**Kick-off: flat pneumatic swivel unit**

Builders of machine-tending cells want to turn grippers and small fixtures through a quarter turn beside the machine. They have shop air but little height. We will offer them a flat pneumatic rotary swivel unit, 1,500 a year.

**Motion**
- 90 degrees of swing, each end position adjustable by 3 degrees either way and repeating within 0.1 degree.
- 5.95 N m at 6 bar; supply up to 6.5 bar.
- It swings 0.5 kg m² at up to 180 degrees a second and brings it to rest without rebound. An open throttle must not wreck it.

**Loads on the output flange**
- 2,250 N push or pull along the axis, together with 64 N m of tilt.

**Size and surroundings**
- At most 235 mm long with fittings and adjusters, 90 mm wide and 60 mm high.
- At most 2.2 kg.
- Coolant spray and chips: IP65.
- A free passage of at least 15 mm through the axis for tool cables.

**Interfaces**
- Tool: four M5 threads with 8 mm centring sleeves on a 37.5 mm circle, in line with the body, and a 22 mm centring recess.
- Machine: two M8 fixings 86 mm apart, usable from either face, also passing M6 bolts, with 12 mm centring sleeves.
- Air: M5 ports, 6 mm hose.
- Customers fit their own 4 mm round magnetic cylinder switches, without opening the unit.

**Cost**
- Factory cost of 250 dollars or less.

**Making**
- We are a mid-sized automation component maker with machining, grinding and assembly in house. Our suppliers cover castings, forgings, sheet metal, profiles, sintered parts, plastics, rubber, gear cutting, heat treatment and coatings, besides the usual catalogue parts.

---

## What the load asks of the air

I allow a quarter of the torque for friction in seals, teeth and bearings, so the air must make 5.95 / 0.75 = 7.93 N m. On 0.5 kg m², 5.95 N m gives 11.9 rad/s². The load reaches 180 degrees a second (3.14 rad/s) after 3.14² / (2 × 11.9) = 0.41 rad, or 24 degrees.

At that speed it holds ½ × 0.5 × 3.14² = 2.5 J. The air keeps pushing while the load is stopped, and over a long stop that adds more than the motion itself.

## Two pistons round a hollow shaft

A rotary vane would be compact, but its square corners are hard to seal and it offers no straight run for a damper. I take rack and pinion.

The cable passage sets the pinion. Module 1.5 with 18 teeth gives a 27 mm pitch circle. A 17.1 mm bore then leaves 3.1 mm of steel under the tooth roots. At 13.5 mm radius, 7.93 N m needs 588 N, which is 980 mm² at 6 bar.

One piston would need a 35.3 mm bore. That makes the body up to 10 mm higher, where height is short, and its whole force would push the pinion sideways. Two 25 mm pistons, one each side, give 2 × 294.5 = 589 N and a height of 50.7 mm. Their forces form a couple, so driving doesn't push the pinion sideways.

A quarter turn is a stroke of 13.5 × π/2 = 21.2 mm.

## Stopping the load

Rubber buffers with 2 mm of travel would have to absorb 2.5 + 1.2 J. That is 1.8 kN on average, about twice that at the peak, and the load would bounce. A bought hydraulic damper, 11 mm in diameter with 12 mm stroke, is set to work over 10 mm. The rated swing brings 2.5 + 0.589 × 10 = 8.4 J. A whole swing at 6.5 bar with open throttles brings 638 N × 21.2 mm = 13.5 J. The damper takes 1,500 N × 10 mm = 15 J.

Each damper rides inside its piston, which has the length for it. The end position itself must be solid: 0.1 degree is only 0.024 mm at the piston. So the piston lands on a hardened steel sleeve, screwed M18 × 1 into the stop cover. Three degrees are 0.71 mm, and the sleeve's head has 1 mm of room. A screw inside the sleeve sets the damping from 10 to 11.5 mm. Its head meets a shoulder in the sleeve at 10 mm; a circlip stops it 0.5 mm before the damper would bottom.

Counting the full 1,500 N on one pinion tooth over the 16.6 mm that the rack offers at its pitch line, bending is 1,500 / (16.6 × 1.5 × 0.31) = 194 MPa. The notch at the root raises it to about 300 MPa; case-hardened 16MnCr5 endures about 600 MPa there under reversing load.

## Holding 64 N m in a flat body

A crossed-roller bearing would carry push, pull and tilt in one row, but it is dear. The cost aim decides for thirty loose 3.5 mm balls that run directly on the pinion's 50 mm head, in a moulded cage and one ground 100Cr6 ring. The ring's press fit leaves a contact angle of 36 to 45 degrees, so pure push puts at most 2,250 / (30 × sin 36°) = 128 N on each ball.

This row can't take pull. A bought 71805 angular contact bearing, 25 × 37 × 7 mm, does that at the pinion's lower end, back to back with the upper row. I estimate 2,970 N along it and 940 N across it under pull and tilt. The equivalent load is 0.5 × 940 + 0.26 × 2,970 = 1,240 N, against a static rating of 2,900 N.

A threaded ring tightened to 1.2 N m preloads both bearings with about 800 N, without shims. Its thread relief is the pinion's thinnest section: 54 mm², so 2,970 N gives 55 MPa.

The pinion is turned in one piece with its head. Only 3.8 mm separates teeth and head, so a hob would strike the head; a shaper cutter can run out there. We buy that operation from a gear cutter.

## Why the pistons are 76 mm long

The pinion's pocket breaks into both bores, and its edge would cut the seals as the pistons go in. Each bore is therefore relieved to 26 mm, with 14 degree ramps that end 14.5 mm from the middle. The lips are 25.5 mm free and pass untouched.

In service the seal grooves must stay outside the ramps. Half the length adds up as 14.5 mm, 1 mm clearance, 11.3 mm for half the stroke and the trim, then 11.2 mm for seal, guide ring and lands: 38 mm.

Both pistons are the same piece, so one set of tooling serves 3,000 a year. They are 42CrMo4, turned, with the rack cut into the flank and induction-hardened. Acetal guide rings keep steel off the bore.

## One profile for the body

About 470 cm³ of envelope, half filled with steel, would weigh 1.8 kg before anything is in it. So the body is aluminium. A die casting needs costly tools for 1,500 a year, and pores could open into the bores. An extruded 6063 profile brings the four switch slots and two 3.2 mm air channels along its whole 127 mm; drilled, those channels would be 40 diameters deep. It is sawn, machined and hard anodised.

The covers are milled from 6061 flat bar, 11.5 mm thick. A damper and the air load a cover with about 2 kN. Even if two of its four M5 screws took it all, that would be 1 kN each.

## Air, switches and cables

Both throttle elbows sit in the port cover. Each port opens into its own bore. A slanted cross drilling and a channel carry the same air to the stop end of the other bore. All hoses stay at one end, and the adjusters have the other.

Two N42 magnets, 5 × 3 mm, sit in each piston's back, 6 mm from the slot centres. In free air that gives about 26 mT, and a switch needs a few. A 10 mm relief round each magnet keeps the piston's steel from short-circuiting it. The unit has no electrics of its own; tool cables pass through the pinion.

## Keeping coolant out

A double-lip FKM seal runs on the flange under an FKM cap that turns with it. O-rings seal both bearing seats, the covers and the adjusters.

## Assembly and service

1. Plug the housing's spare holes, press in the dowels and lay in the bearing seats' O-rings. Press in the upper bearing ring; lay in cage and balls.
2. Push in the complete pistons against a setting gauge whose keys turn the racks inward.
3. Lower the pinion with its timing mark on the housing's index mark.
4. Screw on the lower bearing with its ring; fit seal and cap.
5. Screw the adjusters into the stop cover from its inner side. Bolt on the covers, then fit the elbows. Set the end angles and damping.

The end angles and damping are reset from outside. Two plugged holes let the upper ring be pushed out.

## Check against the brief

- **Swing and trim:** met, 90 degrees, ±3 at each end.
- **Torque:** 7.95 N m before friction; 5.95 N m to be tested.
- **Speed and stopping:** met on energy for the rated swing at the 10 mm setting, 8.4 J against 15 J. Open throttles with both ends trimmed outward bring 638 N × 22.6 mm = 14.4 J; whether the damper takes that in 10 of its 12 mm is to be tested. Set below 14.4 J / 1,500 N = 9.6 mm, the damper would miss the open-throttle demand; the sleeve's shoulder stops the screw at 10 mm. Rebound to be tested.
- **Repeatability:** to be tested. Tooth play of 0.12 mm is 0.5 degree at the flange; air closes it at the stops, but without air nothing holds the flange there. An off-centre tool could then swing down on a hand, so the operating instructions must have the cell's builder fit a pilot-operated check valve in each air line, to keep the air in when the supply fails, with a vent for service that is opened only once the tool is propped.
- **Push, pull and tilt:** lower bearing 2.3 times safe by estimate, and at least 1.45 times with a damper at work; upper row to be tested.
- **Size:** met, 204 mm with adjusters fully out, 80 mm and 50.7 mm, against 235, 90 and 60 mm.
- **Mass:** met, about 1.9 kg of the 2.2 kg allowed.
- **Cable passage:** met, 17.1 mm where 15 mm is asked.
- **Interfaces:** met: four M5 with 8 mm seats on 37.5 mm and a 22 mm recess; two M8, 86 mm apart, with 12 mm seats on both faces; M5 ports with 6 mm elbows; 4.2 mm slots for the 4 mm switches. Switching to be tested.
- **IP65:** to be tested.
- **Cost:** not costed, so the 250 dollars aren't shown; parts and assembly must be priced before release. The integral ball race, the profile and the shared piston serve it.

Weak spots: 1.5 mm of steel between rack roots and damper pocket; 1 mm of aluminium between the relieved bores and the head's recess; bought-in gear shaping. The strength of both thin walls stays open: I have to work it out under full load, and thicken them if it falls short. A damper set to 4 mm would take only 6 J, too little for an open throttle, so the shoulder in the sleeve keeps the screw from backing out past the 10 mm setting. Light loads thereby lose the shorter, quicker stop. A working damper also pushes the pinion sideways with 1,500 N, which cuts into the lower bearing's margin if full pull and tilt coincide. Even if that bearing took it all, the equivalent load would be 1,240 + 0.5 × 1,500 = 1,990 N, against 2,900 N.

design.py (build123d, millimetres) builds the pieces and their assembly, and ends with product, the parts list, where each made piece names the folder of its shop programs. Its other words: bodies: what moves as one, the first standing still; joins: how the copies of a body hold; joints: a tree, each at 0 in the pose drawn; after: joints that move first; flexible: thin and springy; stops: copies that meet at the end of a range; couples: gears, screws, belts and cables; followers: pushed along until they touch; order: each copy with the way it comes from, and how far; show: about six seconds of the product at work; stands: false if it is held, hung or bolted down; mounted: what a wall, door or bench holds; carries: the load of its use; yearly: how many are made in a year; spec: the ratings, loads, sizes and flows of such a product; drives: what moves each axis; tools: tool points with their payload. Part 1 of 2:

FILE: design.py
"""Flat pneumatic swivel unit, size 25: two rack pistons swing a hollow pinion through 90 degrees."""
import math

from build123d import *


# Body: one outline for the housing and both covers
BODY_L, BODY_W, BODY_H = 127, 80, 46
COVER_T, COVER_INSET = 11.5, 0.2  # the covers stand back all round, clear of the mounting faces
COVER_W = BODY_W - 2 * COVER_INSET
AXIS_Z = BODY_H / 2
LEAN, LEAN_FROM, CORNER_R = 20, 9, 3  # the front leans in above and below its band
BAND_BEVEL = 1.1  # the band's edges lean likewise
REAR_CHAMFER = 2  # the rear side is square, as a mounting face
SLOT_Y, SLOT_Z, SLOT_D, SLOT_MOUTH, SLOT_LIP_R = 37.7, 9.2, 4.2, 3.4, 0.4  # C-slots for 4 mm round magnetic switches
NOTCH_Y, NOTCH_W, NOTCH_FLARE, NOTCH_LIP_R, NOTCH_CHAMFER = 37.9, 4.5, 0.8, 1.5, 0.7  # the slots run on through the covers
BORE_D, BORE_Y = 25, 22.5  # piston bores, in line with the adjusters
LEAD_IN, EDGE, THREAD_CHAMFER = 0.5, 0.2, 0.7
PITCH = {3: 0.5, 4: 0.7, 5: 0.8, 8: 1.25, 12: 1, 16: 1, 18: 1, 20: 0.75}  # M12 and above are fine threads
DRILL_POINT, JIG_POINT = 140, 118

# Housing
HARD_COAT = 0.025  # half of the hard anodising grows outward, so it closes a hole by its thickness
MOUNT_X, MOUNT_M = 43, 8  # M8 through; an M6 bolt passes
MOUNT_SEAT_D, MOUNT_SEAT_H = 12 + HARD_COAT, 3.5  # 12 H7 once coated, for 12 mm centring sleeves
MOUNT_STEP_D, MOUNT_STEP_H = 11, 6.4  # DIN 974-1 counterbore for an M6 cap screw
OPTION_X, OPTION_Y, OPTION_M, OPTION_THREAD, OPTION_DRILL = 28, 22.3, 4, 6, 8  # for the feed-through options
SIDE_X, SIDE_M, SIDE_THREAD, SIDE_DRILL = 38, 5, 8, 10.5  # side mounting threads
SCREW_Y, SCREW_Z, SCREW_M, SCREW_L, SCREW_THREAD, SCREW_DRILL = 31.3, 17.5, 5, 16, 12, 14.5
SCREW_CLEAR, SCREW_SEAT_D, SCREW_SEAT_H = 5.5, 9.2, 5.5
DOWEL_Y, DOWEL_D, DOWEL_L, DOWEL_IN, DOWEL_TIP = 15, 3, 8, 5, 0.3  # two ISO 2338 pins locate each cover
DOWEL_PRESS, DOWEL_PLAY, DOWEL_ROOM, DOWEL_DRILL_D = 0.02, 0.03, 1, 2.8  # tight in the housing, sliding in the cover
UPPER_D, UPPER_Z = 58, 38.5  # seat of the upper outer ring
HEAD_ROOM_D, HEAD_ROOM_Z = 50, 37
POCKET_D, POCKET_CONE = 31, 1.5  # room for the teeth
CLEAR_D, CLEAR_X, RAMP_ANGLE = 26, 12.5, 14  # each bore is relieved where the pocket breaks in, so the seals' lips pass that edge and close on a ramp
LOWER_D, LOWER_Z, LOWER_PLAY = 37, 9, 0.01  # H7 seat of the 71805 bearing, 25 x 37 x 7, which slides in; the O-ring keeps it from creeping
LOWER_SEAT_D = LOWER_D + LOWER_PLAY
UPPER_GROOVE_Z, LOWER_GROOVE_Z = 43.5, 4.5
CORD, GROOVE_W, GROOVE_H = 1.5, 2, 1.2  # radial O-rings, squeezed by a fifth
EJECT_X, EJECT_M, EJECT_THREAD, EJECT_DRILL, EJECT_D = 27.3, 5, 7, 33, 3  # plugged holes to push the upper ring out
INDEX_FROM, INDEX_H = 35, 0.5
CHANNEL_Y, CHANNEL_Z, CHANNEL_D = 23, 4.2, 3.2  # lengthwise air channels
FEED_D, FEED_ANGLE, FEED_L = 2.5, 45, 11  # from each channel up into its bore at the stop end
TRANSFER_Y, TRANSFER_D = 5, 3.6  # from the port cover across to the far channel, at 45 degrees
DIRECT_X, DIRECT_Y, DIRECT_M, DIRECT_THREAD, DIRECT_DRILL = 57, 16, 4, 6.5, 14.5  # plugged hose-free ports from the underside into the bores
DIRECT_SEAT_D = 7  # for a 5 x 1 O-ring

# Covers
FACE_CORD, FACE_GROOVE_D, FACE_GROOVE_W, FACE_GROOVE_H = 1.2, 28.7, 1.7, 0.9  # O-rings round the bores
FACE_RING_D = round(FACE_GROOVE_D + FACE_GROOVE_W - 2 * FACE_CORD)  # lies against the groove's outer wall
CHANNEL_RING_D, SMALL_CORD, SMALL_CORD_H, RING_GRIP = 4, 1, 0.75, 0.1  # a small O-ring's seat grips it, so it stays in an upright cover
CHANNEL_SEAT_D = CHANNEL_RING_D + 2 * SMALL_CORD - RING_GRIP
HEAD_BORE_H = 5  # leaves 6.5 of fine thread, which the collar nut loads to half its yield
TRANSFER_RING_D = 6
TRANSFER_SEAT_D = TRANSFER_RING_D + 2 * FACE_CORD - RING_GRIP
PORT_Y, PORT_M = 20, 5  # M5 air ports
CROSS_X, CROSS_M, CROSS_THREAD, PLUG_L, PLUG_SUNK = 8.3, 4, 6.5, 4, 1.2
CROSS_D, CROSS_SPOT_D = CROSS_M - PITCH[CROSS_M], 4.6
CROSS_ANGLE = {-1: 26, 1: 16}  # two slopes let the transfer holes pass each other
LINK_D, LINK_L = 3, 9  # links to the inner face

# Rack and pinion: 2 x 295 N at 6 bar on 13.5 mm give 7.95 N m, and 5.95 N m at 75 %
MODULE, TEETH, PRESSURE_ANGLE, BACKLASH = 1.5, 18, 20, 0.06
SWING, TRIM = 90, 3  # degrees; each end position is trimmed either way
PITCH_R = MODULE * TEETH / 2
TOOTH_PITCH = math.pi * MODULE
MM_PER_DEGREE = math.radians(PITCH_R)
STROKE = SWING * MM_PER_DEGREE  # 21.2 mm, 42 cm3 of air a double swing
TRIM_TRAVEL = TRIM * MM_PER_DEGREE
PINION_PHASE = 90 / TEETH  # lets both pistons be the same piece
TEETH_Z0, TEETH_Z1 = 12.5, 33.5
THROUGH_D = 17.1
PINION_Z0, PINION_M, PINION_THREAD_Z, RELIEF_D, RELIEF_W = 0.5, 20, 5, 19, 1.3  # thread for the preload ring
PILOT_D, PILOT_PLAY, NECK_R = 21, 0.02, 1

# The pinion's head: tool flange and inner race in one
FLANGE_D, FLANGE_Z0, FLANGE_Z1 = 50, 37.3, 50.7
RECESS_D, RECESS_H = 22, 1.5
TOOL_PCD, TOOL_M, TOOL_SEAT_D, TOOL_SEAT_H, TOOL_THREAD, TOOL_DRILL = 37.5, 5, 8, 3, 9.5, 11.2  # for 8 mm centring sleeves
SMALL_PCD, SMALL_ANGLE, SMALL_M, SMALL_SEAT_D, SMALL_SEAT_H, SMALL_THREAD, SMALL_DRILL = 30, 35, 3, 4.7, 0.8, 6, 8
CAP_GROOVE_D, CAP_Z0, CAP_Z1 = 48.8, 46.3, 47.9
CAP_D, CAP_RIM_H = 59.2, 0.8
MARK_D, MARK_H = 1.2, 0.3  # timing mark in the cap's groove; it faces the index mark as the teeth go into mesh

# Upper bearing: angular contact, with the flange as its inner race; under the cap
BALL_D, BALLS, BALL_PCD, BALL_Z = 3.5, 30, 51.2, 41.6
RACE_R, CONTACT_ANGLE = 1.85, 45  # the press fit closes the outer race, which leaves 36 to 45 degrees
INNER, OUTER = -1, 1
RING_PRESS, RING_SHOULDER_D = 0.06, 52.4  # this shoulder and the flange's rim both stand high enough to carry the balls' whole contact
LIP_SEAT_D, LIP_Z0 = 56, 43.7
LIP_L, LIP_RISE, LIP_ROOT, LIP_TIP, LIP_PITCH, LIP_PRESS = 0.7, 0.7, 0.6, 0.3, 1.3, 0.2  # slim slanted lips bend, and lie lightly on the flange
LIP_BAND_H, LIP_BAND_PRESS, LIP_BAND_BEVEL = LIP_PITCH + LIP_ROOT, 0.15, 30  # the rubber round the core grips the seat; ISO 6194-1 allowance
LIP_CORE_ID, LIP_CORE_OD, LIP_CORE_Z0, LIP_CORE_Z1 = 52.8, 54.4, 43.5, 44.8  # its foot stands out of the rubber, and centres it in the mould
CAGE_ID, CAGE_OD, CAGE_Z0, CAGE_Z1 = 49, 52, 38.7, 42.5  # it rides between the balls and the seat's floor
CAGE_RIM_D, CAGE_RIM_Z, CAGE_POCKET_D = 53.6, 41.2, 3.7  # the pockets are cups, open at the top; their sides close to 2.9 inward and outward

# Lower bearing: angular contact, back to back with the upper one, so it takes the pull. 2250 N with 64 N m put 2970 N along it and
# 940 N across it, an equivalent 1240 N against its static rating of 2900 N. The ring is tightened to 1.2 N m, which preloads both
# bearings with 800 N and keeps them free of play up to 2250 N either way
BEARING_D, BEARING_W, BEARING_ANGLE, BEARING_PRESS = 25, 7, 40, 0.015
BEARING_LAND_D, BEARING_SHOULDER_D, BEARING_GAP = 28.2, 30.2, 0.1
BEARING_Z = LOWER_Z - BEARING_W
PRELOAD_D, PRELOAD_Z1, PRELOAD_THREAD_Z, PRELOAD_NOTCH_W, PRELOAD_NOTCH_R = 28, 10.5, PINION_THREAD_Z, 3.5, 12.7

# Pistons
PISTON_L, PISTON_D = 76, 24.5
END_LAND, GUIDE_W, GUIDE_ID, GUIDE_PLAY, GUIDE_GAP = 1.5, 4, 22, 0.1, 1
GUIDE_GROOVE_W, MID_LAND, SEAL_GROOVE_W, SEAL_GROOVE_D = 4.2, 1.5, 4, 19
GUIDE_AT = PISTON_L / 2 - END_LAND - GUIDE_GROOVE_W / 2
SEAL_AT = GUIDE_AT - GUIDE_GROOVE_W / 2 - MID_LAND - SEAL_GROOVE_W / 2
SEAL_W, SEAL_HEEL, SEAL_LIP, SEAL_PRESS = 3.5, 1.5, 1.1, 0.25
RACK_GAPS, RACK_FLAT_L = 8, 47
RACK_LINE = BORE_Y - PITCH_R
RETAINER_M, RETAINER_H, RETAINER_SUNK, RETAINER_THREAD = 16, 5.5, 5.5, 12.5
RETAINER_AF, RETAINER_HEX_H, RETAINER_BORE = 8, 2.5, 4.5  # a deep socket reaches the hexagon over the damper's rod
HOLLOW_D, HOLLOW_H = 16, 12  # lightens the port end
KEY_X, KEY_W, KEY_H = 4, 3, 1.2  # a slot in the port end, off centre toward the rack, takes the key of the setting gauge
MAGNET_D, MAGNET_H, MAGNET_SUNK, MAGNET_PLAY, MAGNET_ANGLE = 5, 3, 0.5, 0.1, 30  # one under each slot
MAGNET_RELIEF_D, MAGNET_RELIEF_H = 10, 2  # keeps the steel away from the magnet's outer pole, so its field reaches the switch
MAGNET_SEAT_D, MAGNET_LEAD_IN = MAGNET_D + MAGNET_PLAY, 0.3
MAGNET_SEAT_H = MAGNET_SUNK + MAGNET_H - MAGNET_RELIEF_H  # the inner pole lies on the seat's flat floor, which is its back iron

# Hydraulic dampers, which ride in the pistons. 1500 N over the 10 mm that are set take 15 J. 0.5 kg m2 at 180 degrees a second and the
# pistons' push bring 8.4 J; a whole swing at 6.5 bar with open throttles and no friction brings 13.5 J
DAMPER_D, DAMPER_L, DAMPER_COLLAR_D, DAMPER_COLLAR_H = 11, 45, 14.5, 3
DAMPER_SEAT = RETAINER_SUNK + RETAINER_H + DAMPER_COLLAR_H
DAMPER_POCKET_D, DAMPER_POCKET_H = 11.2, DAMPER_SEAT + DAMPER_L + 0.5
ROD_D, ROD_OUT, DAMPER_STROKE, DAMPING = 4, 13, 12, 10
DAMPING_MOST = DAMPER_STROKE - 0.5  # here the stroke screw meets its circlip, so the damper never bottoms
DAMPER_BORE, DAMPER_GUIDE, DAMPER_PISTON = 8, 10, 4

# Adjusters, measured outward from the stop cover's face
STOP_Z = PISTON_L / 2 + STROKE / 2 - BODY_L / 2 - COVER_T
SLEEVE_M, SLEEVE_AF, SLEEVE_HEX_Z, SLEEVE_END = 18, 15, 14.3, 19.5
SLEEVE_HEAD_D, SLEEVE_HEAD_Z0, SLEEVE_HEAD_Z1 = 24.9, -11, -7.5  # 1 mm clear of the cover: 0.7 mm trims 3 degrees
SLEEVE_RING_Z = (SLEEVE_HEAD_Z0 + SLEEVE_HEAD_Z1) / 2
SLEEVE_RELIEF_D, SLEEVE_RELIEF_W = 16.6, 1.6
NOSE_D, NOSE_BORE_D, NOSE_BORE_Z, VENT_D, VENT_Z = 23, 18, -13, 4, -19  # the long nose makes the swing 90 degrees
SLEEVE_BORE_D, SLEEVE_BORE_Z = 13, -3  # this shoulder stops the stroke screw's head at the 10 mm setting, which an open throttle needs
NUT_AF, NUT_CORNER_D, NUT_H, NUT_COLLAR_D, NUT_COLLAR_H = 24, 27, 11.5, 28.5, 2
STROKE_M, STROKE_END, SOCKET_AF, SOCKET_H, SOCKET_TURN = 12, 25.5, 6, 5, 20
STROKE_TIP_Z = STOP_Z + ROD_OUT - DAMPING
STROKE_TIP_D, STROKE_HEAD_D, STROKE_HEAD_Z0, STROKE_HEAD_Z1, STROKE_NECK_D = 6, 12.9, -9, -3, 10.5
STROKE_RING_Z = (STROKE_HEAD_Z0 + STROKE_HEAD_Z1) / 2
THIN_AF, THIN_H = 14, 4
CLIP_BORE_D, CLIP_T, CLIP_GROOVE_D, CLIP_GROOVE_W = 14, 1, 14.6, 1.1  # DIN 472 14 x 1; the screw's O-ring clears this bore
CLIP_BACK, CLIP_LUG, CLIP_HOLE_D, CLIP_GAP = 1.9, 3.7, 1.7, 3.8
CLIP_Z = STROKE_HEAD_Z0 - (DAMPING_MOST - DAMPING) - CLIP_T
CLIP_BORE_Z = CLIP_Z + CLIP_GROOVE_W + LEAD_IN

# Throttle elbows, measured outward from the port cover's face
STUD_L, ELBOW_NECK_D, ELBOW_AF, ELBOW_HEX_Z, BANJO_Z, BANJO_W = 4, 7, 8, 8.2, 15.6, 10
BANJO_D, BANJO_FLATS, STEM_D, STEM_END, LOCK_AF, LOCK_H, BANJO_COLLAR_H = 12.4, 9, 5.5, 27.3, 7, 1.7, 0.8
SOCKET_D, SOCKET_L, COLLET_D, COLLET_H, ELBOW_REACH, HOSE_D = 9.8, 15.7, 8, 1.5, 18.2, 6
ELBOW_BORE, ELBOW_SHANK_D, ELBOW_DROOP = 2.5, 6, 40
NEEDLE_SLOT_W, NEEDLE_SLOT_H = 0.7, 1

# Standard screws
SCREW_HEAD_D, SCREW_HEAD_H, SCREW_KEY, SCREW_KEY_H, SCREW_TIP = 8.5, 5, 4, 2.75, 0.6  # ISO 4762 M5
SET_KEY, SET_KEY_H = 2.5, 2  # ISO 4026 M5
LOBE_D, LOBE_ROOT_D, LOBE_R, LOBE_H = 2.4, 1.7, 0.4, 1.5  # T8 six-lobe socket

UP = (Align.CENTER, Align.CENTER, Align.MIN)
DOWN = (Align.CENTER, Align.CENTER, Align.MAX)
SIDES = (-1, 1)
BORES = [(s * BORE_Y, AXIS_Z) for s in SIDES]
CHANNELS = [(s * CHANNEL_Y, CHANNEL_Z) for s in SIDES]
SCREWS = [(s * SCREW_Y, AXIS_Z + t * SCREW_Z) for s in SIDES for t in SIDES]
DOWELS = [(s * DOWEL_Y, AXIS_Z + SCREW_Z) for s in SIDES]
DIRECTS = [(DIRECT_X, s * DIRECT_Y) for s in SIDES]
SLOTS = [(s, AXIS_Z + t * SLOT_Z) for s in SIDES for t in SIDES]
OPTIONS = [(s * OPTION_X, t * OPTION_Y) for s in SIDES for t in SIDES]
SIDE_HOLES = [(s * SIDE_X, AXIS_Z + t * SCREW_Z) for s in SIDES for t in SIDES]


def tan(degrees):
    return math.tan(math.radians(degrees))


def polar(r, degrees):
    return r * math.cos(math.radians(degrees)), r * math.sin(math.radians(degrees))


def facing(at, way):
    """The place of a hole's mouth, with z pointing out of the metal."""
    return Plane(at, z_dir=way).location


def point_height(d, point=DRILL_POINT):
    return d / 2 / tan(point / 2)


def half_section(points):
    """Half the section of a round piece, from (diameter, z); a third number is the radius of the arc that ends there."""
    with BuildSketch(Plane.XZ) as sketch:
        with BuildLine():
            for a, b in zip(points, points[1:] + points[:1]):
                ends = (a[0] / 2, a[1]), (b[0] / 2, b[1])
                RadiusArc(*ends, b[2]) if len(b) > 2 else Line(*ends)
        make_face()
    return sketch.sketch


def hexagon(across_flats, z=0):
    with BuildSketch(Plane.XY.offset(z)) as sketch:
        RegularPolygon(across_flats / 2, 6, major_radius=False)
    return sketch.sketch


def flats(across_flats, z):
    """What a mill takes off round a hexagon."""
    with BuildSketch(Plane.XY.offset(z)) as sketch:
        Circle(across_flats)
        RegularPolygon(across_flats / 2, 6, major_radius=False, mode=Mode.SUBTRACT)
    return sketch.sketch


def drilled(d, depth, point=DRILL_POINT):
    Cylinder(d / 2, depth, align=DOWN, mode=Mode.SUBTRACT)
    with Locations((0, 0, -depth)):
        Cone(0, d / 2, point_height(d, point), align=DOWN, mode=Mode.SUBTRACT)


def seat(d, depth, lead_in=EDGE):
    Cylinder(d / 2, depth, align=DOWN, mode=Mode.SUBTRACT)
    Cone(d / 2, d / 2 + lead_in, lead_in, align=DOWN, mode=Mode.SUBTRACT)


def tapped(size, thread, drill, point=DRILL_POINT):
    seat(size, thread)
    drilled(size - PITCH[size], drill, point)


def reamed(d, depth):
    seat(d, depth)
    drilled(DOWEL_DRILL_D, depth + DOWEL_ROOM)


def body_outline():
    """The outline of the body across its length, before the slots."""
    front, rear, c = -BODY_W / 2, BODY_W / 2, REAR_CHAMFER
    corner = front + (AXIS_Z - LEAN_FROM) * tan(LEAN)
    with BuildSketch() as sketch:
        Polygon((front, AXIS_Z - LEAN_FROM), (corner, 0), (rear - c, 0), (rear, c), (rear, BODY_H - c), (rear - c, BODY_H),
                (corner, BODY_H), (front, AXIS_Z + LEAN_FROM), align=None)
        fillet([v for v in sketch.vertices() if abs(v.X - corner) < 0.01], CORNER_R)
    return sketch.sketch


def housing_outline():
    with BuildSketch() as sketch:
        add(body_outline())
        for side, z in SLOTS:
            with Locations((side * SLOT_Y, z)):
                Circle(SLOT_D / 2, mode=Mode.SUBTRACT)
            with Locations((side * BODY_W / 2, z)):
                Rectangle(BODY_W - 2 * SLOT_Y, SLOT_MOUTH, mode=Mode.SUBTRACT)
        front, band, bevel = -BODY_W / 2, SLOT_Z - SLOT_MOUTH / 2, BAND_BEVEL * tan(LEAN)
        for s in SIDES:
            Polygon(*[(front, AXIS_Z + s * band), (front, AXIS_Z + s * (band - BAND_BEVEL)), (front + bevel, AXIS_Z + s * band)][::s], align=None, mode=Mode.SUBTRACT)
        lips = lambda z: [v for v in sketch.vertices() if abs(v.X) > SLOT_Y + SLOT_MOUTH / 2 - SLOT_LIP_R and abs(abs(v.Y - AXIS_Z) - z) < 0.01]
        fillet(lips(band) + [v for v in lips(band + SLOT_MOUTH) if v.X > 0], SLOT_LIP_R)
        fillet([v for v in lips(band + SLOT_MOUTH) if v.X < 0], EDGE)
    return sketch.sketch


def cover_outline():
    with BuildSketch() as sketch:
        add(body_outline())
        offset(amount=-COVER_INSET)
        for side, z in SLOTS:
            with Locations((side * BODY_W / 2, z)):
                SlotCenterToCenter(BODY_W - 2 * NOTCH_Y, NOTCH_W, mode=Mode.SUBTRACT)
        lips = lambda z: [v for v in sketch.vertices() if abs(v.X) > NOTCH_Y + 0.1 and abs(abs(v.Y - AXIS_Z) - z) < 0.01]
        chamfer(lips(SLOT_Z - NOTCH_W / 2), NOTCH_CHAMFER)
        chamfer(lips(SLOT_Z + NOTCH_W / 2), NOTCH_FLARE)
        fillet([v for v in sketch.vertices() if 0.5 < abs(v.Y - AXIS_Z) - SLOT_Z - NOTCH_W / 2 < 1.5], NOTCH_LIP_R)
    return sketch.sketch


def feed_way():
    x, z = polar(1, FEED_ANGLE)
    return Vector(x, 0, z)


def cross_mouth(side):
    return Vector(CROSS_X, side * COVER_W / 2, AXIS_Z)


def cross_way(side):
    """A cross drilling falls from the side of the port cover, under the port, toward the middle."""
    y, z = polar(1, CROSS_ANGLE[side])
    return Vector(0, -side * y, -z)


def on_cross(side, y):
    """Where a cross drilling lies, y from the middle."""
    return side * y, AXIS_Z - (COVER_W / 2 - y) * tan(CROSS_ANGLE[side])


def cross_length(side):
    return math.dist((side * COVER_W / 2, AXIS_Z), on_cross(side, TRANSFER_Y)) + LEAD_IN


def transfer(side):
    """The mouth of a transfer hole in the housing's end, and its run to the channel on the other side."""
    mouth = Vector(BODY_L / 2, *on_cross(side, TRANSFER_Y))
    return mouth, Vector(BODY_L / 2 - TRANSFER_Y - CHANNEL_Y, -side * CHANNEL_Y, CHANNEL_Z) - mouth


def make_housing():
    with BuildPart() as housing:
        with BuildSketch(Plane.YZ):
            add(housing_outline())
            with Locations(*CHANNELS):
                Circle(CHANNEL_D / 2, mode=Mode.SUBTRACT)
        extrude(amount=BODY_L / 2, both=True)
        for end in SIDES:
            with Locations(*[facing((end * BODY_L / 2, y, z), (end, 0, 0)) for y, z in BORES]):
                seat(BORE_D, BODY_L / 2, LEAD_IN)
            with Locations(*[facing((end * BODY_L / 2, y, z), (end, 0, 0)) for y, z in SCREWS]):
                tapped(SCREW_M, SCREW_THREAD, SCREW_DRILL)
            with Locations(*[facing((end * BODY_L / 2, y, z), (end, 0, 0)) for y, z in DOWELS]):
                reamed(DOWEL_D - DOWEL_PRESS, DOWEL_IN)
        # relief in each bore, with a ramp at both ends
        ramp = CLEAR_X + (CLEAR_D - BORE_D) / 2 / tan(RAMP_ANGLE)
        relief = half_section([(0, -ramp), (BORE_D, -ramp), (CLEAR_D, -CLEAR_X), (CLEAR_D, CLEAR_X), (BORE_D, ramp), (0, ramp)])
        for y, z in BORES:
            revolve(facing((0, y, z), (1, 0, 0)) * relief, Axis((0, y, z), (1, 0, 0)), mode=Mode.SUBTRACT)
        with Locations(*[facing((x, y, 0), (0, 0, -1)) for x, y in DIRECTS]):
            Hole(DIRECT_SEAT_D / 2, SMALL_CORD_H)
            tapped(DIRECT_M, DIRECT_THREAD, DIRECT_DRILL)
        with Locations(*[facing(Vector(-BODY_L / 2, y, z) - feed_way() * FEED_D, -feed_way()) for y, z in CHANNELS]):
            drilled(FEED_D, FEED_L + FEED_D, JIG_POINT)
        for mouth, run in map(transfer, SIDES):
            with Locations(facing(mouth - run.normalized() * TRANSFER_D, -run)):
                drilled(TRANSFER_D, run.length + TRANSFER_D, JIG_POINT)
        # the pinion's room, with a seat and an O-ring groove for each bearing
        revolve(half_section([(0, 0), (LOWER_SEAT_D + 2 * LEAD_IN, 0), (LOWER_SEAT_D, LEAD_IN), (LOWER_SEAT_D, LOWER_Z), (POCKET_D + 2 * POCKET_CONE, LOWER_Z),
                              (POCKET_D, LOWER_Z + POCKET_CONE), (POCKET_D, HEAD_ROOM_Z), (HEAD_ROOM_D, HEAD_ROOM_Z), (HEAD_ROOM_D, UPPER_Z),
                              (UPPER_D, UPPER_Z), (UPPER_D, BODY_H - EDGE), (UPPER_D + 2 * EDGE, BODY_H), (0, BODY_H)]), Axis.Z, mode=Mode.SUBTRACT)
        for d, z in ((UPPER_D, UPPER_GROOVE_Z), (LOWER_D, LOWER_GROOVE_Z)):
            with Locations((0, 0, z)):
                Cylinder(d / 2 + GROOVE_H, GROOVE_W, mode=Mode.SUBTRACT)
        with Locations(*[facing((s * EJECT_X, 0, 0), (0, 0, -1)) for s in SIDES]):
            tapped(EJECT_M, EJECT_THREAD, EJECT_DRILL)
            drilled(EJECT_D, UPPER_Z + 1)
        with Locations(*[facing((s * MOUNT_X, 0, z), (0, 0, way)) for s in SIDES for z, way in ((0, -1), (BODY_H, 1))]):
            seat(MOUNT_SEAT_D, MOUNT_SEAT_H)
            seat(MOUNT_STEP_D, MOUNT_STEP_H)
            seat(MOUNT_M, AXIS_Z)
        with Locations(*[(x, y, BODY_H) for x, y in OPTIONS]):
            tapped(OPTION_M, OPTION_THREAD, OPTION_DRILL)
        with Locations(*[facing((x, BODY_W / 2, z), (0, 1, 0)) for x, z in SIDE_HOLES]):
            tapped(SIDE_M, SIDE_THREAD, SIDE_DRILL)
        # index mark
        with BuildSketch(Plane.XZ.offset(-INDEX_FROM)):
            Polygon((-INDEX_H, BODY_H), (0, BODY_H - INDEX_H), (INDEX_H, BODY_H), align=None)
        extrude(amount=INDEX_FROM - BODY_W / 2, mode=Mode.SUBTRACT)
        with Locations((0, INDEX_FROM, BODY_H)):
            Cone(0, INDEX_H, INDEX_H, align=DOWN, mode=Mode.SUBTRACT)
    return housing.part


def cover_blank(end):
    """What both covers share; the inner face lies at x = 0."""
    with BuildPart() as cover:
        with BuildSketch(Plane.YZ):
            add(cover_outline())
        extrude(amount=end * COVER_T)
        chamfer(cover.faces().sort_by(Axis((0, 0, 0), (end, 0, 0)))[-1].edges(), EDGE)
        with Locations(*[facing((0, y, z), (-end, 0, 0)) for y, z in DOWELS]):
            reamed(DOWEL_D + DOWEL_PLAY, DOWEL_L - DOWEL_IN + DOWEL_ROOM)
        with Locations(*[facing((0, y, z), (-end, 0, 0)) for y, z in CHANNELS]):
            Hole(CHANNEL_SEAT_D / 2, SMALL_CORD_H)
        with Locations(*[facing((end * COVER_T, y, z), (end, 0, 0)) for y, z in SCREWS]):
            CounterBoreHole(SCREW_CLEAR / 2, SCREW_SEAT_D / 2, SCREW_SEAT_H)
        with BuildSketch(Plane.YZ):
            with Locations(*BORES):
                Circle((FACE_GROOVE_D + FACE_GROOVE_W) / 2)
                Circle((FACE_GROOVE_D - FACE_GROOVE_W) / 2, mode=Mode.SUBTRACT)
        extrude(amount=end * FACE_GROOVE_H, mode=Mode.SUBTRACT)
    return cover.part


def make_stop_cover():
    with BuildPart() as cover:
        add(cover_blank(-1))
        with Locations(*[facing((0, y, z), (1, 0, 0)) for y, z in BORES]):
            seat(BORE_D, HEAD_BORE_H, LEAD_IN)
        with Locations(*[facing((-COVER_T, y, z), (-1, 0, 0)) for y, z in BORES]):
            seat(SLEEVE_M, COVER_T)
    return cover.part


def make_port_cover():
    with BuildPart() as cover:
        add(cover_blank(1))
        for side in SIDES:
            with Locations(facing((COVER_T, side * PORT_Y, AXIS_Z), (1, 0, 0))):
                seat(PORT_M, COVER_T)
            with Locations(facing(cross_mouth(side), (0, side, 0))):
                drilled(CROSS_SPOT_D, EDGE, JIG_POINT)
            with Locations(facing(cross_mouth(side) - cross_way(side) * CROSS_M, -cross_way(side))):
                tapped(CROSS_M, CROSS_THREAD + CROSS_M, cross_length(side) + CROSS_M, JIG_POINT)
            with Locations(*[facing((0, *on_cross(side, y)), (-1, 0, 0)) for y in (BORE_Y, TRANSFER_Y)]):
                drilled(LINK_D, LINK_L)
            with Locations(facing((0, *on_cross(side, TRANSFER_Y)), (-1, 0, 0))):
                Hole(TRANSFER_SEAT_D / 2, FACE_GROOVE_H)
    return cover.part


def tooth_gap():
    """One involute gap of the pinion, half a pitch on from the tooth that lies on x."""
    base, root, tip = polar(PITCH_R, PRESSURE_ANGLE)[0], PITCH_R - 1.25 * MODULE, PITCH_R + 1.25 * MODULE
    involute = lambda r: math.degrees(math.sqrt((r / base) ** 2 - 1) - math.acos(base / r))
    half = lambda r: 90 / TEETH + math.degrees(BACKLASH / 2 / PITCH_R) + involute(r) - involute(PITCH_R)
    radii = [base + (tip - base) * (k / 6) ** 1.5 for k in range(7)]
    with BuildSketch() as sketch:
        with BuildLine():
            for s in SIDES:
                Line(polar(root, 180 / TEETH + s * half(base)), polar(base, 180 / TEETH + s * half(base)))
                Spline(*[polar(r, 180 / TEETH + s * half(r)) for r in radii])
            for r, angle in ((root, half(base)), (tip, half(tip))):
                Line(*[polar(r, 180 / TEETH + s * angle) for s in SIDES])
        make_face()
    return sketch.sketch


def raceway(side, shoulder_d):
    """A race's diameter and z at its bottom, and z where it meets its shoulder. Its arc touches the balls at the contact angle."""
    across, along = polar(RACE_R - BALL_D / 2, CONTACT_ANGLE)
    r, z = BALL_PCD / 2 - side * across, BALL_Z + side * along
    return 2 * (r + side * RACE_R), z, z - side * math.sqrt(RACE_R ** 2 - (r - shoulder_d / 2) ** 2)


def mark_place():
    way = Vector(*polar(1, 90 - PINION_PHASE), 0)
    return way * (CAP_GROOVE_D / 2) + (0, 0, (CAP_Z0 + CAP_Z1) / 2), way


def make_pinion():
    tip, pilot = 2 * (PITCH_R + MODULE), PILOT_D - PILOT_PLAY
    race, race_z, shoulder_z = raceway(INNER, FLANGE_D)
    floor, step, c, e = FLANGE_Z1 - RECESS_H, PINION_THREAD_Z + RELIEF_W, LEAD_IN, EDGE
    with BuildPart() as pinion:
        # hollow shaft: thread, pilot, gear blank and the relief into which the tooth cutter runs
        revolve(half_section([(THROUGH_D + 2 * e, PINION_Z0), (PINION_M - 2 * c, PINION_Z0), (PINION_M, PINION_Z0 + c), (PINION_M, PINION_THREAD_Z),
                              (RELIEF_D, PINION_THREAD_Z), (RELIEF_D, step), (pilot - 2 * e, step), (pilot, step + e), (pilot, TEETH_Z0 - NECK_R),
                              (pilot + 2 * NECK_R, TEETH_Z0, NECK_R), (tip - 2 * c, TEETH_Z0), (tip, TEETH_Z0 + c), (tip, TEETH_Z1), (PILOT_D + 2 * NECK_R, TEETH_Z1),
                              (PILOT_D, TEETH_Z1 + NECK_R, NECK_R), (PILOT_D, FLANGE_Z0 - NECK_R), (PILOT_D + 2 * NECK_R, FLANGE_Z0, NECK_R),
                              (THROUGH_D, FLANGE_Z0), (THROUGH_D, PINION_Z0 + e)]), Axis.Z)
        with BuildSketch(Plane.XY.offset(TEETH_Z0)):
            with PolarLocations(0, TEETH):
                add(tooth_gap())
        extrude(amount=TEETH_Z1 - TEETH_Z0, mode=Mode.SUBTRACT)
        # head: raceway, seal land, groove for the cap, centring recess
        revolve(half_section([(THROUGH_D, FLANGE_Z0), (race - 2 * c, FLANGE_Z0), (race, FLANGE_Z0 + c), (race, race_z),
                              (FLANGE_D, shoulder_z, RACE_R), (FLANGE_D, CAP_Z0), (CAP_GROOVE_D, CAP_Z0), (CAP_GROOVE_D, CAP_Z1),
                              (FLANGE_D, CAP_Z1), (FLANGE_D, FLANGE_Z1 - c), (FLANGE_D - 2 * c, FLANGE_Z1), (RECESS_D + 2 * c, FLANGE_Z1),
                              (RECESS_D, FLANGE_Z1 - c), (RECESS_D, floor), (THROUGH_D + 2 * c, floor), (THROUGH_D, floor - c)]), Axis.Z)
        with Locations((0, 0, FLANGE_Z1)):
            with PolarLocations(TOOL_PCD / 2, 4, -PINION_PHASE):
                seat(TOOL_SEAT_D, TOOL_SEAT_H)
                with Locations((0, 0, -TOOL_SEAT_H)):
                    tapped(TOOL_M, TOOL_THREAD - TOOL_SEAT_H, TOOL_DRILL - TOOL_SEAT_H)
            with PolarLocations(SMALL_PCD / 2, 4, SMALL_ANGLE - PINION_PHASE):
                seat(SMALL_SEAT_D, SMALL_SEAT_H)
                with Locations((0, 0, -SMALL_SEAT_H)):
                    tapped(SMALL_M, SMALL_THREAD - SMALL_SEAT_H, SMALL_DRILL - SMALL_SEAT_H)
        with Locations(facing(*mark_place())):
            drilled(MARK_D, MARK_H, JIG_POINT)
    return pinion.part


def make_outer_ring():
    outside, e = UPPER_D + RING_PRESS, EDGE
    race, race_z, shoulder_z = raceway(OUTER, RING_SHOULDER_D)
    with BuildPart() as ring:
        revolve(half_section([(RING_SHOULDER_D, UPPER_Z), (outside - 2 * LEAD_IN, UPPER_Z), (outside, UPPER_Z + LEAD_IN), (outside, BODY_H - e),
                              (outside - 2 * e, BODY_H), (LIP_SEAT_D + 2 * e, BODY_H), (LIP_SEAT_D, BODY_H - e), (LIP_SEAT_D, LIP_Z0), (race, LIP_Z0),
                              (race, race_z), (RING_SHOULDER_D, shoulder_z, RACE_R)]), Axis.Z)
    return ring.part


def cage_blank():
    """The ring widens above the outer ring's shoulder, to reach round the balls."""
    flare = (CAGE_RIM_D - CAGE_OD) / 2
    with BuildPart() as blank:
        revolve(half_section([(CAGE_ID, CAGE_Z0), (CAGE_OD, CAGE_Z0), (CAGE_OD, CAGE_RIM_Z - flare), (CAGE_RIM_D, CAGE_RIM_Z), (CAGE_RIM_D, CAGE_Z1),
                              (CAGE_ID, CAGE_Z1)]), Axis.Z)
    return blank.part


def cage_pocket():
    r = CAGE_POCKET_D / 2
    with BuildPart() as pocket:
        revolve(half_section([(0, BALL_Z - r), (2 * r, BALL_Z, -r), (2 * r, BALL_Z + r), (0, BALL_Z + r)]), Axis.Z)
    return pocket.part


def make_cage():
    with BuildPart() as cage:
        add(cage_blank())
        with PolarLocations(BALL_PCD / 2, BALLS):
            add(cage_pocket(), mode=Mode.SUBTRACT)
    return cage.part


def make_ball():
    with BuildPart() as ball:
        Sphere(BALL_D / 2)
    return ball.part


def make_seal_core():
    """The steel ring in the lip seal: it bears the seat's grip, and keeps it off the lips."""
    with BuildPart() as core:
        with Locations((0, 0, LIP_CORE_Z0)):
            Cylinder(LIP_CORE_OD / 2, LIP_CORE_Z1 - LIP_CORE_Z0, align=UP)
            Hole(LIP_CORE_ID / 2)
    return core.part


def make_lip_seal():
    """Two lips on the flange, with grease between them. Both lean outward: spray presses them shut, and they trail as the seal goes on."""
    outside, lip, top = LIP_SEAT_D + 2 * LIP_BAND_PRESS, FLANGE_D - 2 * LIP_PRESS, LIP_Z0 + LIP_BAND_H
    root, rim = lip + 2 * LIP_L, outside - 2 * LEAD_IN * tan(LIP_BAND_BEVEL)
    with BuildPart() as seal:
        revolve(half_section([(root, LIP_Z0), (rim, LIP_Z0), (outside, LIP_Z0 + LEAD_IN), (outside, top - LEAD_IN), (rim, top), (root, top)]), Axis.Z)
        for z in (LIP_Z0, LIP_Z0 + LIP_PITCH):
            revolve(half_section([(root, z), (root, z + LIP_ROOT), (lip, z + LIP_RISE + LIP_TIP), (lip, z + LIP_RISE)]), Axis.Z)
        add(make_seal_core(), mode=Mode.SUBTRACT)
    return seal.part


def make_cap():
    bead = CAP_GROOVE_D - 2 * LIP_PRESS
    with BuildPart() as cap:
        revolve(half_section([(bead, CAP_Z0), (CAP_D, CAP_Z0), (CAP_D - 2 * CAP_RIM_H, CAP_Z0 + CAP_RIM_H, -CAP_RIM_H),
                              (FLANGE_D, CAP_Z1), (bead, CAP_Z1)]), Axis.Z)
    return cap.part


def bearing_ring(seat_d, gap):
    """One ring, from its seat to the ball track. The inner ring's shoulder is below the balls and the outer ring's above them."""
    shoulder, land = BEARING_SHOULDER_D + 2 * gap, BEARING_LAND_D + 2 * gap
    rise = (shoulder - land) / 2 / tan(BEARING_ANGLE)
    with BuildPart() as ring:
        revolve(half_section([(seat_d, 0), (shoulder, 0), (shoulder, (BEARING_W - rise) / 2), (land, (BEARING_W + rise) / 2), (land, BEARING_W), (seat_d, BEARING_W)]), Axis.Z)
        chamfer([edge for end in (0, -1) for edge in ring.faces().sort_by(Axis.Z)[end].edges()], EDGE)
    return ring.part


def make_bearing_inner_ring():
    return bearing_ring(BEARING_D, 0)


def make_bearing_outer_ring():
    with BuildPart() as ring:
        add(bearing_ring(LOWER_D, BEARING_GAP))
        with Locations(facing((0, 0, 0), (0, 0, -1)), (0, 0, BEARING_W)):  # the lip seals lie below the faces
            seat(POCKET_D + 2 * POCKET_CONE, LEAD_IN)
    return ring.part


def make_preload_ring():
    journal, c, e = BEARING_D + BEARING_PRESS, LEAD_IN, EDGE
    with BuildPart() as ring:
        revolve(half_section([(PINION_M + 2 * e, PINION_Z0), (PRELOAD_D - 2 * e, PINION_Z0), (PRELOAD_D, PINION_Z0 + e), (PRELOAD_D, BEARING_Z),
                              (journal, BEARING_Z), (journal, PRELOAD_Z1 - c), (journal - 2 * c, PRELOAD_Z1), (PILOT_D + 2 * e, PRELOAD_Z1),
                              (PILOT_D, PRELOAD_Z1 - e), (PILOT_D, PRELOAD_THREAD_Z), (PINION_M, PRELOAD_THREAD_Z), (PINION_M, PINION_Z0 + e)]), Axis.Z)
        with BuildSketch():  # for a four-peg socket
            with PolarLocations(PRELOAD_NOTCH_R + PRELOAD_NOTCH_W / 2, 4):
                Circle(PRELOAD_NOTCH_W / 2)
        extrude(amount=BEARING_Z, mode=Mode.SUBTRACT)
    return ring.part


def magnet_places():
    """On the piston's back, each pointing at a switch slot."""
    ways = [Vector(*polar(1, 180 + s * MAGNET_ANGLE), 0) for s in SIDES]
    return [(way * (PISTON_D / 2), way) for way in ways]


def make_piston():
    """The stop end is at +z, the rack faces +x."""
    half, c = PISTON_L / 2, LEAD_IN
    with BuildPart() as piston:
        Cylinder(PISTON_D / 2, PISTON_L)
        chamfer(piston.edges().filter_by(GeomType.CIRCLE), c)
        for at, width, d in ((GUIDE_AT, GUIDE_GROOVE_W, GUIDE_ID), (SEAL_AT, SEAL_GROOVE_W, SEAL_GROOVE_D)):
            for z in (-at - width / 2, at - width / 2):
                revolve(half_section([(d, z), (BORE_D, z), (BORE_D, z + width), (d, z + width)]), Axis.Z, mode=Mode.SUBTRACT)
        with Locations((0, 0, half)):
            seat(RETAINER_M, RETAINER_THREAD)
            seat(RETAINER_M - PITCH[RETAINER_M], DAMPER_SEAT)
            drilled(DAMPER_POCKET_D, DAMPER_POCKET_H)
        with Locations(facing((0, 0, -half), (0, 0, -1))):
            seat(HOLLOW_D, HOLLOW_H, c)
        with Locations((KEY_X, 0, -half)):
            Box(KEY_W, PISTON_D, KEY_H, align=UP, mode=Mode.SUBTRACT)
        with Locations((RACK_LINE + MODULE, 0, 0)):
            Box(PISTON_D, PISTON_D, RACK_FLAT_L, align=(Align.MIN, Align.CENTER, Align.CENTER), mode=Mode.SUBTRACT)
        with BuildSketch(Plane.XZ):
            with Locations((RACK_LINE, 0)):
                with GridLocations(0, TOOTH_PITCH, 1, RACK_GAPS):
                    gap = lambda x: TOOTH_PITCH / 4 + BACKLASH / 2 + x * tan(PRESSURE_ANGLE)
                    root, tip = -1.25 * MODULE, 1.1 * MODULE
                    Polygon((root, -gap(root)), (tip, -gap(tip)), (tip, gap(tip)), (root, gap(root)), align=None)
        extrude(amount=PISTON_D / 2, both=True, mode=Mode.SUBTRACT)
        with Locations(*[facing(at, way) for at, way in magnet_places()]):
            Hole(MAGNET_RELIEF_D / 2, MAGNET_RELIEF_H)
            with Locations((0, 0, -MAGNET_RELIEF_H)):
                seat(MAGNET_SEAT_D, MAGNET_SEAT_H, MAGNET_LEAD_IN)
    return piston.part


def scarf():
    """The slanted cut at which a guide ring opens."""
    with BuildPart() as cut:
        with Locations((0, BORE_D / 2, 0)):
            Box(GUIDE_GAP, BORE_D / 2, 3 * GUIDE_W, rotation=(0, 45, 0))
    return cut.part


def make_guide_ring():
    with BuildPart() as ring:
        Cylinder((BORE_D - GUIDE_PLAY) / 2, GUIDE_W)
        Hole(GUIDE_ID / 2)
        add(scarf(), mode=Mode.SUBTRACT)
    return ring.part


def make_piston_seal():
    """A lip ring; its lips point to +z, toward the air."""
    heel, lips = -SEAL_W / 2, SEAL_W / 2
    inside, outside, middle = SEAL_GROOVE_D - 2 * SEAL_PRESS, BORE_D + 2 * SEAL_PRESS, (SEAL_GROOVE_D + BORE_D) / 2
    with BuildPart() as seal:
        revolve(half_section([(SEAL_GROOVE_D, heel), (PISTON_D, heel), (outside, lips), (outside - 2 * SEAL_LIP, lips), (middle + SEAL_LIP * 0.8, heel + SEAL_HEEL),
                              (middle - SEAL_LIP * 0.8, heel + SEAL_HEEL), (inside + 2 * SEAL_LIP, lips), (inside, lips)]), Axis.Z)
    return seal.part


def make_magnet():
    with BuildPart() as magnet:
        Cylinder(MAGNET_D / 2, MAGNET_H, align=UP)
        chamfer(magnet.edges().filter_by(GeomType.CIRCLE), EDGE)
    return magnet.part


def make_damper_body():
    """The collar's seat is at z = 0."""
    chamber = DAMPER_COLLAR_H - DAMPER_GUIDE
    floor, rod = chamber - DAMPER_PISTON - DAMPER_STROKE, ROD_D + 0.06
    with BuildPart() as body:
        revolve(half_section([(0, -DAMPER_L), (DAMPER_D - 2 * LEAD_IN, -DAMPER_L), (DAMPER_D, LEAD_IN - DAMPER_L), (DAMPER_D, 0), (DAMPER_COLLAR_D, 0),
                              (DAMPER_COLLAR_D, DAMPER_COLLAR_H), (rod, DAMPER_COLLAR_H), (rod, chamber), (DAMPER_BORE, chamber), (DAMPER_BORE, floor),
                              (0, floor)]), Axis.Z)
    return body.part


def make_damper_rod():
    """Drawn right out, from the same origin as its body."""
    chamber, tip = DAMPER_COLLAR_H - DAMPER_GUIDE, DAMPER_SEAT + ROD_OUT
    with BuildPart() as rod:
        with Locations((0, 0, chamber)):
            Cylinder(ROD_D / 2, tip - chamber, align=UP)
            Cylinder(DAMPER_BORE / 2 - 0.03, DAMPER_PISTON, align=DOWN)
        chamfer(rod.faces().sort_by(Axis.Z)[-1].edges(), LEAD_IN)
    return rod.part


def make_retainer():
    with BuildPart() as retainer:
        Cylinder(RETAINER_M / 2, RETAINER_H, align=UP)
        chamfer(retainer.edges().filter_by(GeomType.CIRCLE), THREAD_CHAMFER)
        extrude(hexagon(RETAINER_AF, RETAINER_H), RETAINER_HEX_H)
        Hole(RETAINER_BORE / 2)
    return retainer.part


def hex_crown(across_flats, corner_d):
    """The height of the 30 degree chamfer on a hexagon's corners."""
    return (corner_d - across_flats) / 2 * tan(30)

def make_stop_sleeve():
    c, e, relief, t = LEAD_IN, EDGE, SLEEVE_HEAD_Z1 + SLEEVE_RELIEF_W, THREAD_CHAMFER
    corners = SLEEVE_M - 2 * t
    with BuildPart() as sleeve:
        revolve(half_section([(NOSE_BORE_D + 2 * e, STOP_Z), (NOSE_D - 2 * c, STOP_Z), (NOSE_D, STOP_Z + c), (NOSE_D, SLEEVE_HEAD_Z0),
                              (SLEEVE_HEAD_D - 2 * e, SLEEVE_HEAD_Z0), (SLEEVE_HEAD_D, SLEEVE_HEAD_Z0 + e), (SLEEVE_HEAD_D, SLEEVE_HEAD_Z1 - e),
                              (SLEEVE_HEAD_D - 2 * e, SLEEVE_HEAD_Z1), (SLEEVE_RELIEF_D, SLEEVE_HEAD_Z1), (SLEEVE_RELIEF_D, relief), (SLEEVE_M, relief),
                              (SLEEVE_M, SLEEVE_HEX_Z - t), (corners, SLEEVE_HEX_Z), (corners, SLEEVE_END - hex_crown(SLEEVE_AF - c, corners)),
                              (SLEEVE_AF - c, SLEEVE_END), (STROKE_M + 2 * e, SLEEVE_END), (STROKE_M, SLEEVE_END - e), (STROKE_M, SLEEVE_BORE_Z),
                              (SLEEVE_BORE_D, SLEEVE_BORE_Z), (SLEEVE_BORE_D, CLIP_BORE_Z + 2 * c), (CLIP_BORE_D, CLIP_BORE_Z), (CLIP_BORE_D, NOSE_BORE_Z + e),
                              (CLIP_BORE_D + 2 * e, NOSE_BORE_Z), (NOSE_BORE_D, NOSE_BORE_Z), (NOSE_BORE_D, STOP_Z + e)]), Axis.Z)
        with Locations((0, 0, CLIP_Z)):
            Cylinder(CLIP_GROOVE_D / 2, CLIP_GROOVE_W, align=UP, mode=Mode.SUBTRACT)
        revolve(ring_groove(BORE_D, SLEEVE_RING_Z), Axis.Z, mode=Mode.SUBTRACT)
        extrude(flats(SLEEVE_AF, SLEEVE_HEX_Z), SLEEVE_END - SLEEVE_HEX_Z, mode=Mode.SUBTRACT)
        with Locations((0, 0, VENT_Z)):  # lets the air reach the whole piston face while it rests on the nose
            Cylinder(VENT_D / 2, BORE_D, rotation=(90, 0, 0), mode=Mode.SUBTRACT)
    return sleeve.part


def ring_groove(bore, z):
    """The groove of an O-ring that seals in this bore."""
    floor, z0, z1 = bore - 2 * GROOVE_H, z - GROOVE_W / 2, z + GROOVE_W / 2
    return half_section([(floor, z0), (bore, z0), (bore, z1), (floor, z1)])


def make_collar_nut():
    c, e = LEAD_IN, EDGE
    with BuildPart() as nut:
        revolve(half_section([(SLEEVE_M + 2 * e, 0), (NUT_COLLAR_D - 2 * e, 0), (NUT_COLLAR_D, e), (NUT_COLLAR_D, NUT_COLLAR_H - c),
                              (NUT_COLLAR_D - 2 * c, NUT_COLLAR_H), (NUT_CORNER_D, NUT_COLLAR_H), (NUT_CORNER_D, NUT_H - hex_crown(NUT_AF - c, NUT_CORNER_D)),
                              (NUT_AF - c, NUT_H), (SLEEVE_M + 2 * e, NUT_H), (SLEEVE_M, NUT_H - e), (SLEEVE_M, e)]), Axis.Z)
        extrude(flats(NUT_AF, NUT_COLLAR_H), NUT_H, mode=Mode.SUBTRACT)
    return nut.part


def make_stroke_screw():
    c, e, t = LEAD_IN, EDGE, THREAD_CHAMFER
    with BuildPart() as screw:
        revolve(half_section([(0, STROKE_TIP_Z), (STROKE_TIP_D - 2 * c, STROKE_TIP_Z), (STROKE_TIP_D, STROKE_TIP_Z + c), (STROKE_TIP_D, STROKE_HEAD_Z0),
                              (STROKE_HEAD_D - 2 * e, STROKE_HEAD_Z0), (STROKE_HEAD_D, STROKE_HEAD_Z0 + e), (STROKE_HEAD_D, STROKE_HEAD_Z1 - e),
                              (STROKE_HEAD_D - 2 * e, STROKE_HEAD_Z1), (STROKE_NECK_D, STROKE_HEAD_Z1), (STROKE_NECK_D, 0), (STROKE_M, 0),
                              (STROKE_M, STROKE_END - t), (STROKE_M - 2 * t, STROKE_END), (0, STROKE_END)]), Axis.Z)
        revolve(ring_groove(SLEEVE_BORE_D, STROKE_RING_Z), Axis.Z, mode=Mode.SUBTRACT)
        extrude(hexagon(SOCKET_AF, STROKE_END), -SOCKET_H, mode=Mode.SUBTRACT)
        with Locations((0, 0, STROKE_END)):  # pilot and chip room of the broach
            drilled(SOCKET_AF, SOCKET_H + 1.5)
            Cone(SOCKET_AF / 2, SOCKET_AF / 2 + c, c, align=DOWN, mode=Mode.SUBTRACT)
    return screw.part


def make_thin_nut():
    land, corners, e = THIN_AF - EDGE, THIN_AF + 3, EDGE
    crown = hex_crown(land, corners)
    with BuildPart() as nut:
        revolve(half_section([(STROKE_M + 2 * e, 0), (land, 0), (corners, crown), (corners, THIN_H - crown), (land, THIN_H), (STROKE_M + 2 * e, THIN_H),
                              (STROKE_M, THIN_H - e), (STROKE_M, e)]), Axis.Z)
        extrude(hexagon(THIN_AF), THIN_H, mode=Mode.INTERSECT)
    return nut.part


def make_circlip():
    """As it sits in its groove, with the gap toward -y; the ring thins toward its lugs."""
    outer = CLIP_GROOVE_D / 2
    reach, across = outer - CLIP_LUG + CLIP_HOLE_D, CLIP_GAP / 2 + CLIP_HOLE_D
    turn = math.asin(across / reach)
    with BuildPart() as clip:
        with BuildSketch() as flat:
            Circle(outer + CLIP_BACK)
            with Locations((0, -0.2 * CLIP_BACK)):
                Circle(outer - 0.8 * CLIP_BACK, mode=Mode.SUBTRACT)
            with Locations(Location((0, 0, 0), (0, 0, math.degrees(turn)))):
                with Locations((-CLIP_GAP / 4, -outer)):
                    Rectangle(2 * CLIP_HOLE_D + CLIP_GAP / 2, 2 * CLIP_LUG)
            mirror(about=Plane.YZ)
            Circle(outer, mode=Mode.INTERSECT)
            Rectangle(CLIP_GAP, 2 * outer, align=(Align.CENTER, Align.MAX), mode=Mode.SUBTRACT)
            fillet(flat.vertices(), 0.2 * CLIP_BACK)
            with Locations(*[(s * across, -reach * math.cos(turn)) for s in SIDES]):
                Circle(CLIP_HOLE_D / 2, mode=Mode.SUBTRACT)
        extrude(amount=CLIP_T)
    return clip.part


def make_dowel():
    with BuildPart() as dowel:
        Cylinder(DOWEL_D / 2, DOWEL_L, align=UP)
        chamfer(dowel.edges().filter_by(GeomType.CIRCLE), DOWEL_TIP)
    return dowel.part


def o_ring(bore, cord):
    with BuildPart() as ring:
        Torus((bore + cord) / 2, cord / 2)
    return ring.part


def make_cover_screw():
    with BuildPart() as screw:
        Cylinder(SCREW_M / 2, SCREW_L, align=DOWN)
        Cylinder(SCREW_HEAD_D / 2, SCREW_HEAD_H, align=UP)
        chamfer(screw.faces().sort_by(Axis.Z)[0].edges(), SCREW_TIP)
        chamfer(screw.faces().sort_by(Axis.Z)[-1].edges(), 2 * EDGE)
        extrude(hexagon(SCREW_KEY, SCREW_HEAD_H), -SCREW_KEY_H, mode=Mode.SUBTRACT)
        with Locations((0, 0, SCREW_HEAD_H)):
            Cone(SCREW_KEY / 2 - EDGE, SCREW_KEY / 2 + 2 * EDGE, 2 * EDGE, align=DOWN, mode=Mode.SUBTRACT)
    return screw.part


def make_set_screw():
    with BuildPart() as screw:
        Cylinder(EJECT_M / 2, EJECT_M, align=DOWN)
        chamfer(screw.edges().filter_by(GeomType.CIRCLE), LEAD_IN)
        extrude(hexagon(SET_KEY), -SET_KEY_H, mode=Mode.SUBTRACT)
    return screw.part


def make_plug():
    with BuildPart() as plug:
        Cylinder(CROSS_M / 2, PLUG_L, align=DOWN)
        chamfer(plug.edges().filter_by(GeomType.CIRCLE), EDGE)
        with BuildSketch():
            Circle(LOBE_D / 2)
            with PolarLocations(LOBE_ROOT_D / 2 + LOBE_R, 6):
                Circle(LOBE_R, mode=Mode.SUBTRACT)
        extrude(amount=-LOBE_H, mode=Mode.SUBTRACT)
    return plug.part


def crowned_hexagon(across_flats, z0, z1):
    corners = 1.2 * across_flats
    crown = hex_crown(across_flats - EDGE, corners)
    with BuildPart() as nut:
        revolve(half_section([(0, z0), (across_flats - EDGE, z0), (corners, z0 + crown), (corners, z1 - crown), (across_flats - EDGE, z1), (0, z1)]), Axis.Z)
        extrude(hexagon(across_flats, z0), z1 - z0, mode=Mode.INTERSECT)
    return nut.part


def make_throttle_screw():
    """The hollow screw of a throttle elbow, with its needle and lock nut."""
    banjo0, banjo1 = BANJO_Z - BANJO_W / 2, BANJO_Z + BANJO_W / 2
    collar = banjo1 + BANJO_COLLAR_H
    with BuildPart() as screw:
        revolve(half_section([(0, -STUD_L), (PORT_M - 2 * LEAD_IN, -STUD_L), (PORT_M, LEAD_IN - STUD_L), (PORT_M, 0), (ELBOW_NECK_D, 0), (ELBOW_NECK_D, banjo0),
                              (ELBOW_SHANK_D, banjo0), (ELBOW_SHANK_D, banjo1), (ELBOW_AF, banjo1), (ELBOW_AF, collar), (STEM_D, collar),
                              (STEM_D, STEM_END - LEAD_IN), (STEM_D - 2 * LEAD_IN, STEM_END), (0, STEM_END)]), Axis.Z)
        add(crowned_hexagon(ELBOW_AF, ELBOW_HEX_Z, banjo0))
        add(crowned_hexagon(LOCK_AF, collar, collar + LOCK_H))
        with Locations((0, 0, STEM_END)):
            Box(STEM_D / 2, NEEDLE_SLOT_W, 2 * NEEDLE_SLOT_H, mode=Mode.SUBTRACT)
        with Locations(facing((0, 0, -STUD_L), (0, 0, -1))):
            drilled(ELBOW_BORE, STUD_L + BANJO_Z + 1)
        with Locations((0, 0, BANJO_Z)):
            Cylinder(ELBOW_BORE / 2, ELBOW_AF, rotation=(0, 90, 0), mode=Mode.SUBTRACT)
    return screw.part


def make_throttle_banjo():
    """The swivelling body, with a push-in socket for 6 mm hose toward +x."""
    with BuildPart() as banjo:
        with Locations((0, 0, BANJO_Z)):
            Sphere(BANJO_D / 2)
            Box(BANJO_D, BANJO_FLATS, BANJO_W, mode=Mode.INTERSECT)
        with Locations(facing((0, 0, BANJO_Z), (1, 0, 0))):
            Cylinder(COLLET_D / 2, ELBOW_REACH, align=UP)
            with Locations((0, 0, BANJO_FLATS / 2)):
                Cone(COLLET_D / 2, SOCKET_D / 2, 1, align=UP)
            with Locations((0, 0, SOCKET_L)):
                Cylinder(SOCKET_D / 2, SOCKET_L - BANJO_FLATS / 2 - 1, align=DOWN)
            with Locations((0, 0, ELBOW_REACH)):
                Cylinder(SOCKET_D / 2, COLLET_H, align=DOWN)
                seat(HOSE_D, ELBOW_REACH - BANJO_D / 2)
                drilled(ELBOW_BORE, ELBOW_REACH)
        Cylinder(ELBOW_SHANK_D / 2, STEM_END, align=UP, mode=Mode.SUBTRACT)
    return banjo.part


def piston_place(side):
    """The front piston is at the port end, the rear one on its stop; both racks face the pinion."""
    return Plane((-side * STROKE / 2, side * BORE_Y, AXIS_Z), x_dir=(0, -side, 0), z_dir=(-1, 0, 0)).location


def adjuster_place(side):
    return Plane((-BODY_L / 2 - COVER_T, side * BORE_Y, AXIS_Z), x_dir=(0, 0, 1), z_dir=(-1, 0, 0)).location


def elbow_place(side):
    y, z = polar(1, 180 + ELBOW_DROOP)
    return Plane((BODY_L / 2 + COVER_T, side * PORT_Y, AXIS_Z), x_dir=(0, y, z), z_dir=(1, 0, 0)).location


def face_ring_place(end, y, z, depth=FACE_GROOVE_H):
    return facing((end * (BODY_L / 2 + depth / 2), y, z), (1, 0, 0))


PORT_COVER_AT = Vector(BODY_L / 2, 0, 0)
DAMPER_AT = PISTON_L / 2 - DAMPER_SEAT
ROD_IN = {-1: 0, 1: DAMPING}
SLEEVE_RING_D, STROKE_RING_D = BORE_D - 2 * GROOVE_H - 0.1, SLEEVE_BORE_D - 2 * GROOVE_H - 0.1

if __name__ == "__main__":
    piston, guide_ring, piston_seal, magnet = make_piston(), make_guide_ring(), make_piston_seal(), make_magnet()
    damper_body, damper_rod, retainer = make_damper_body(), make_damper_rod(), make_retainer()
    stop_sleeve, collar_nut, stroke_screw, thin_nut = make_stop_sleeve(), make_collar_nut(), make_stroke_screw(), make_thin_nut()
    ball, cover_screw, set_screw, plug = make_ball(), make_cover_screw(), make_set_screw(), make_plug()
    throttle_screw, throttle_banjo, dowel, circlip = make_throttle_screw(), make_throttle_banjo(), make_dowel(), make_circlip()
    bore_ring, channel_ring = o_ring(FACE_RING_D, FACE_CORD), o_ring(CHANNEL_RING_D, SMALL_CORD)
    transfer_ring, sleeve_ring, stroke_ring = o_ring(TRANSFER_RING_D, FACE_CORD), o_ring(SLEEVE_RING_D, CORD), o_ring(STROKE_RING_D, CORD)
    assembly = Compound(children=[
        Location() * make_housing(),  # Housing-1
        Location(-PORT_COVER_AT) * make_stop_cover(),  # Stop cover-1
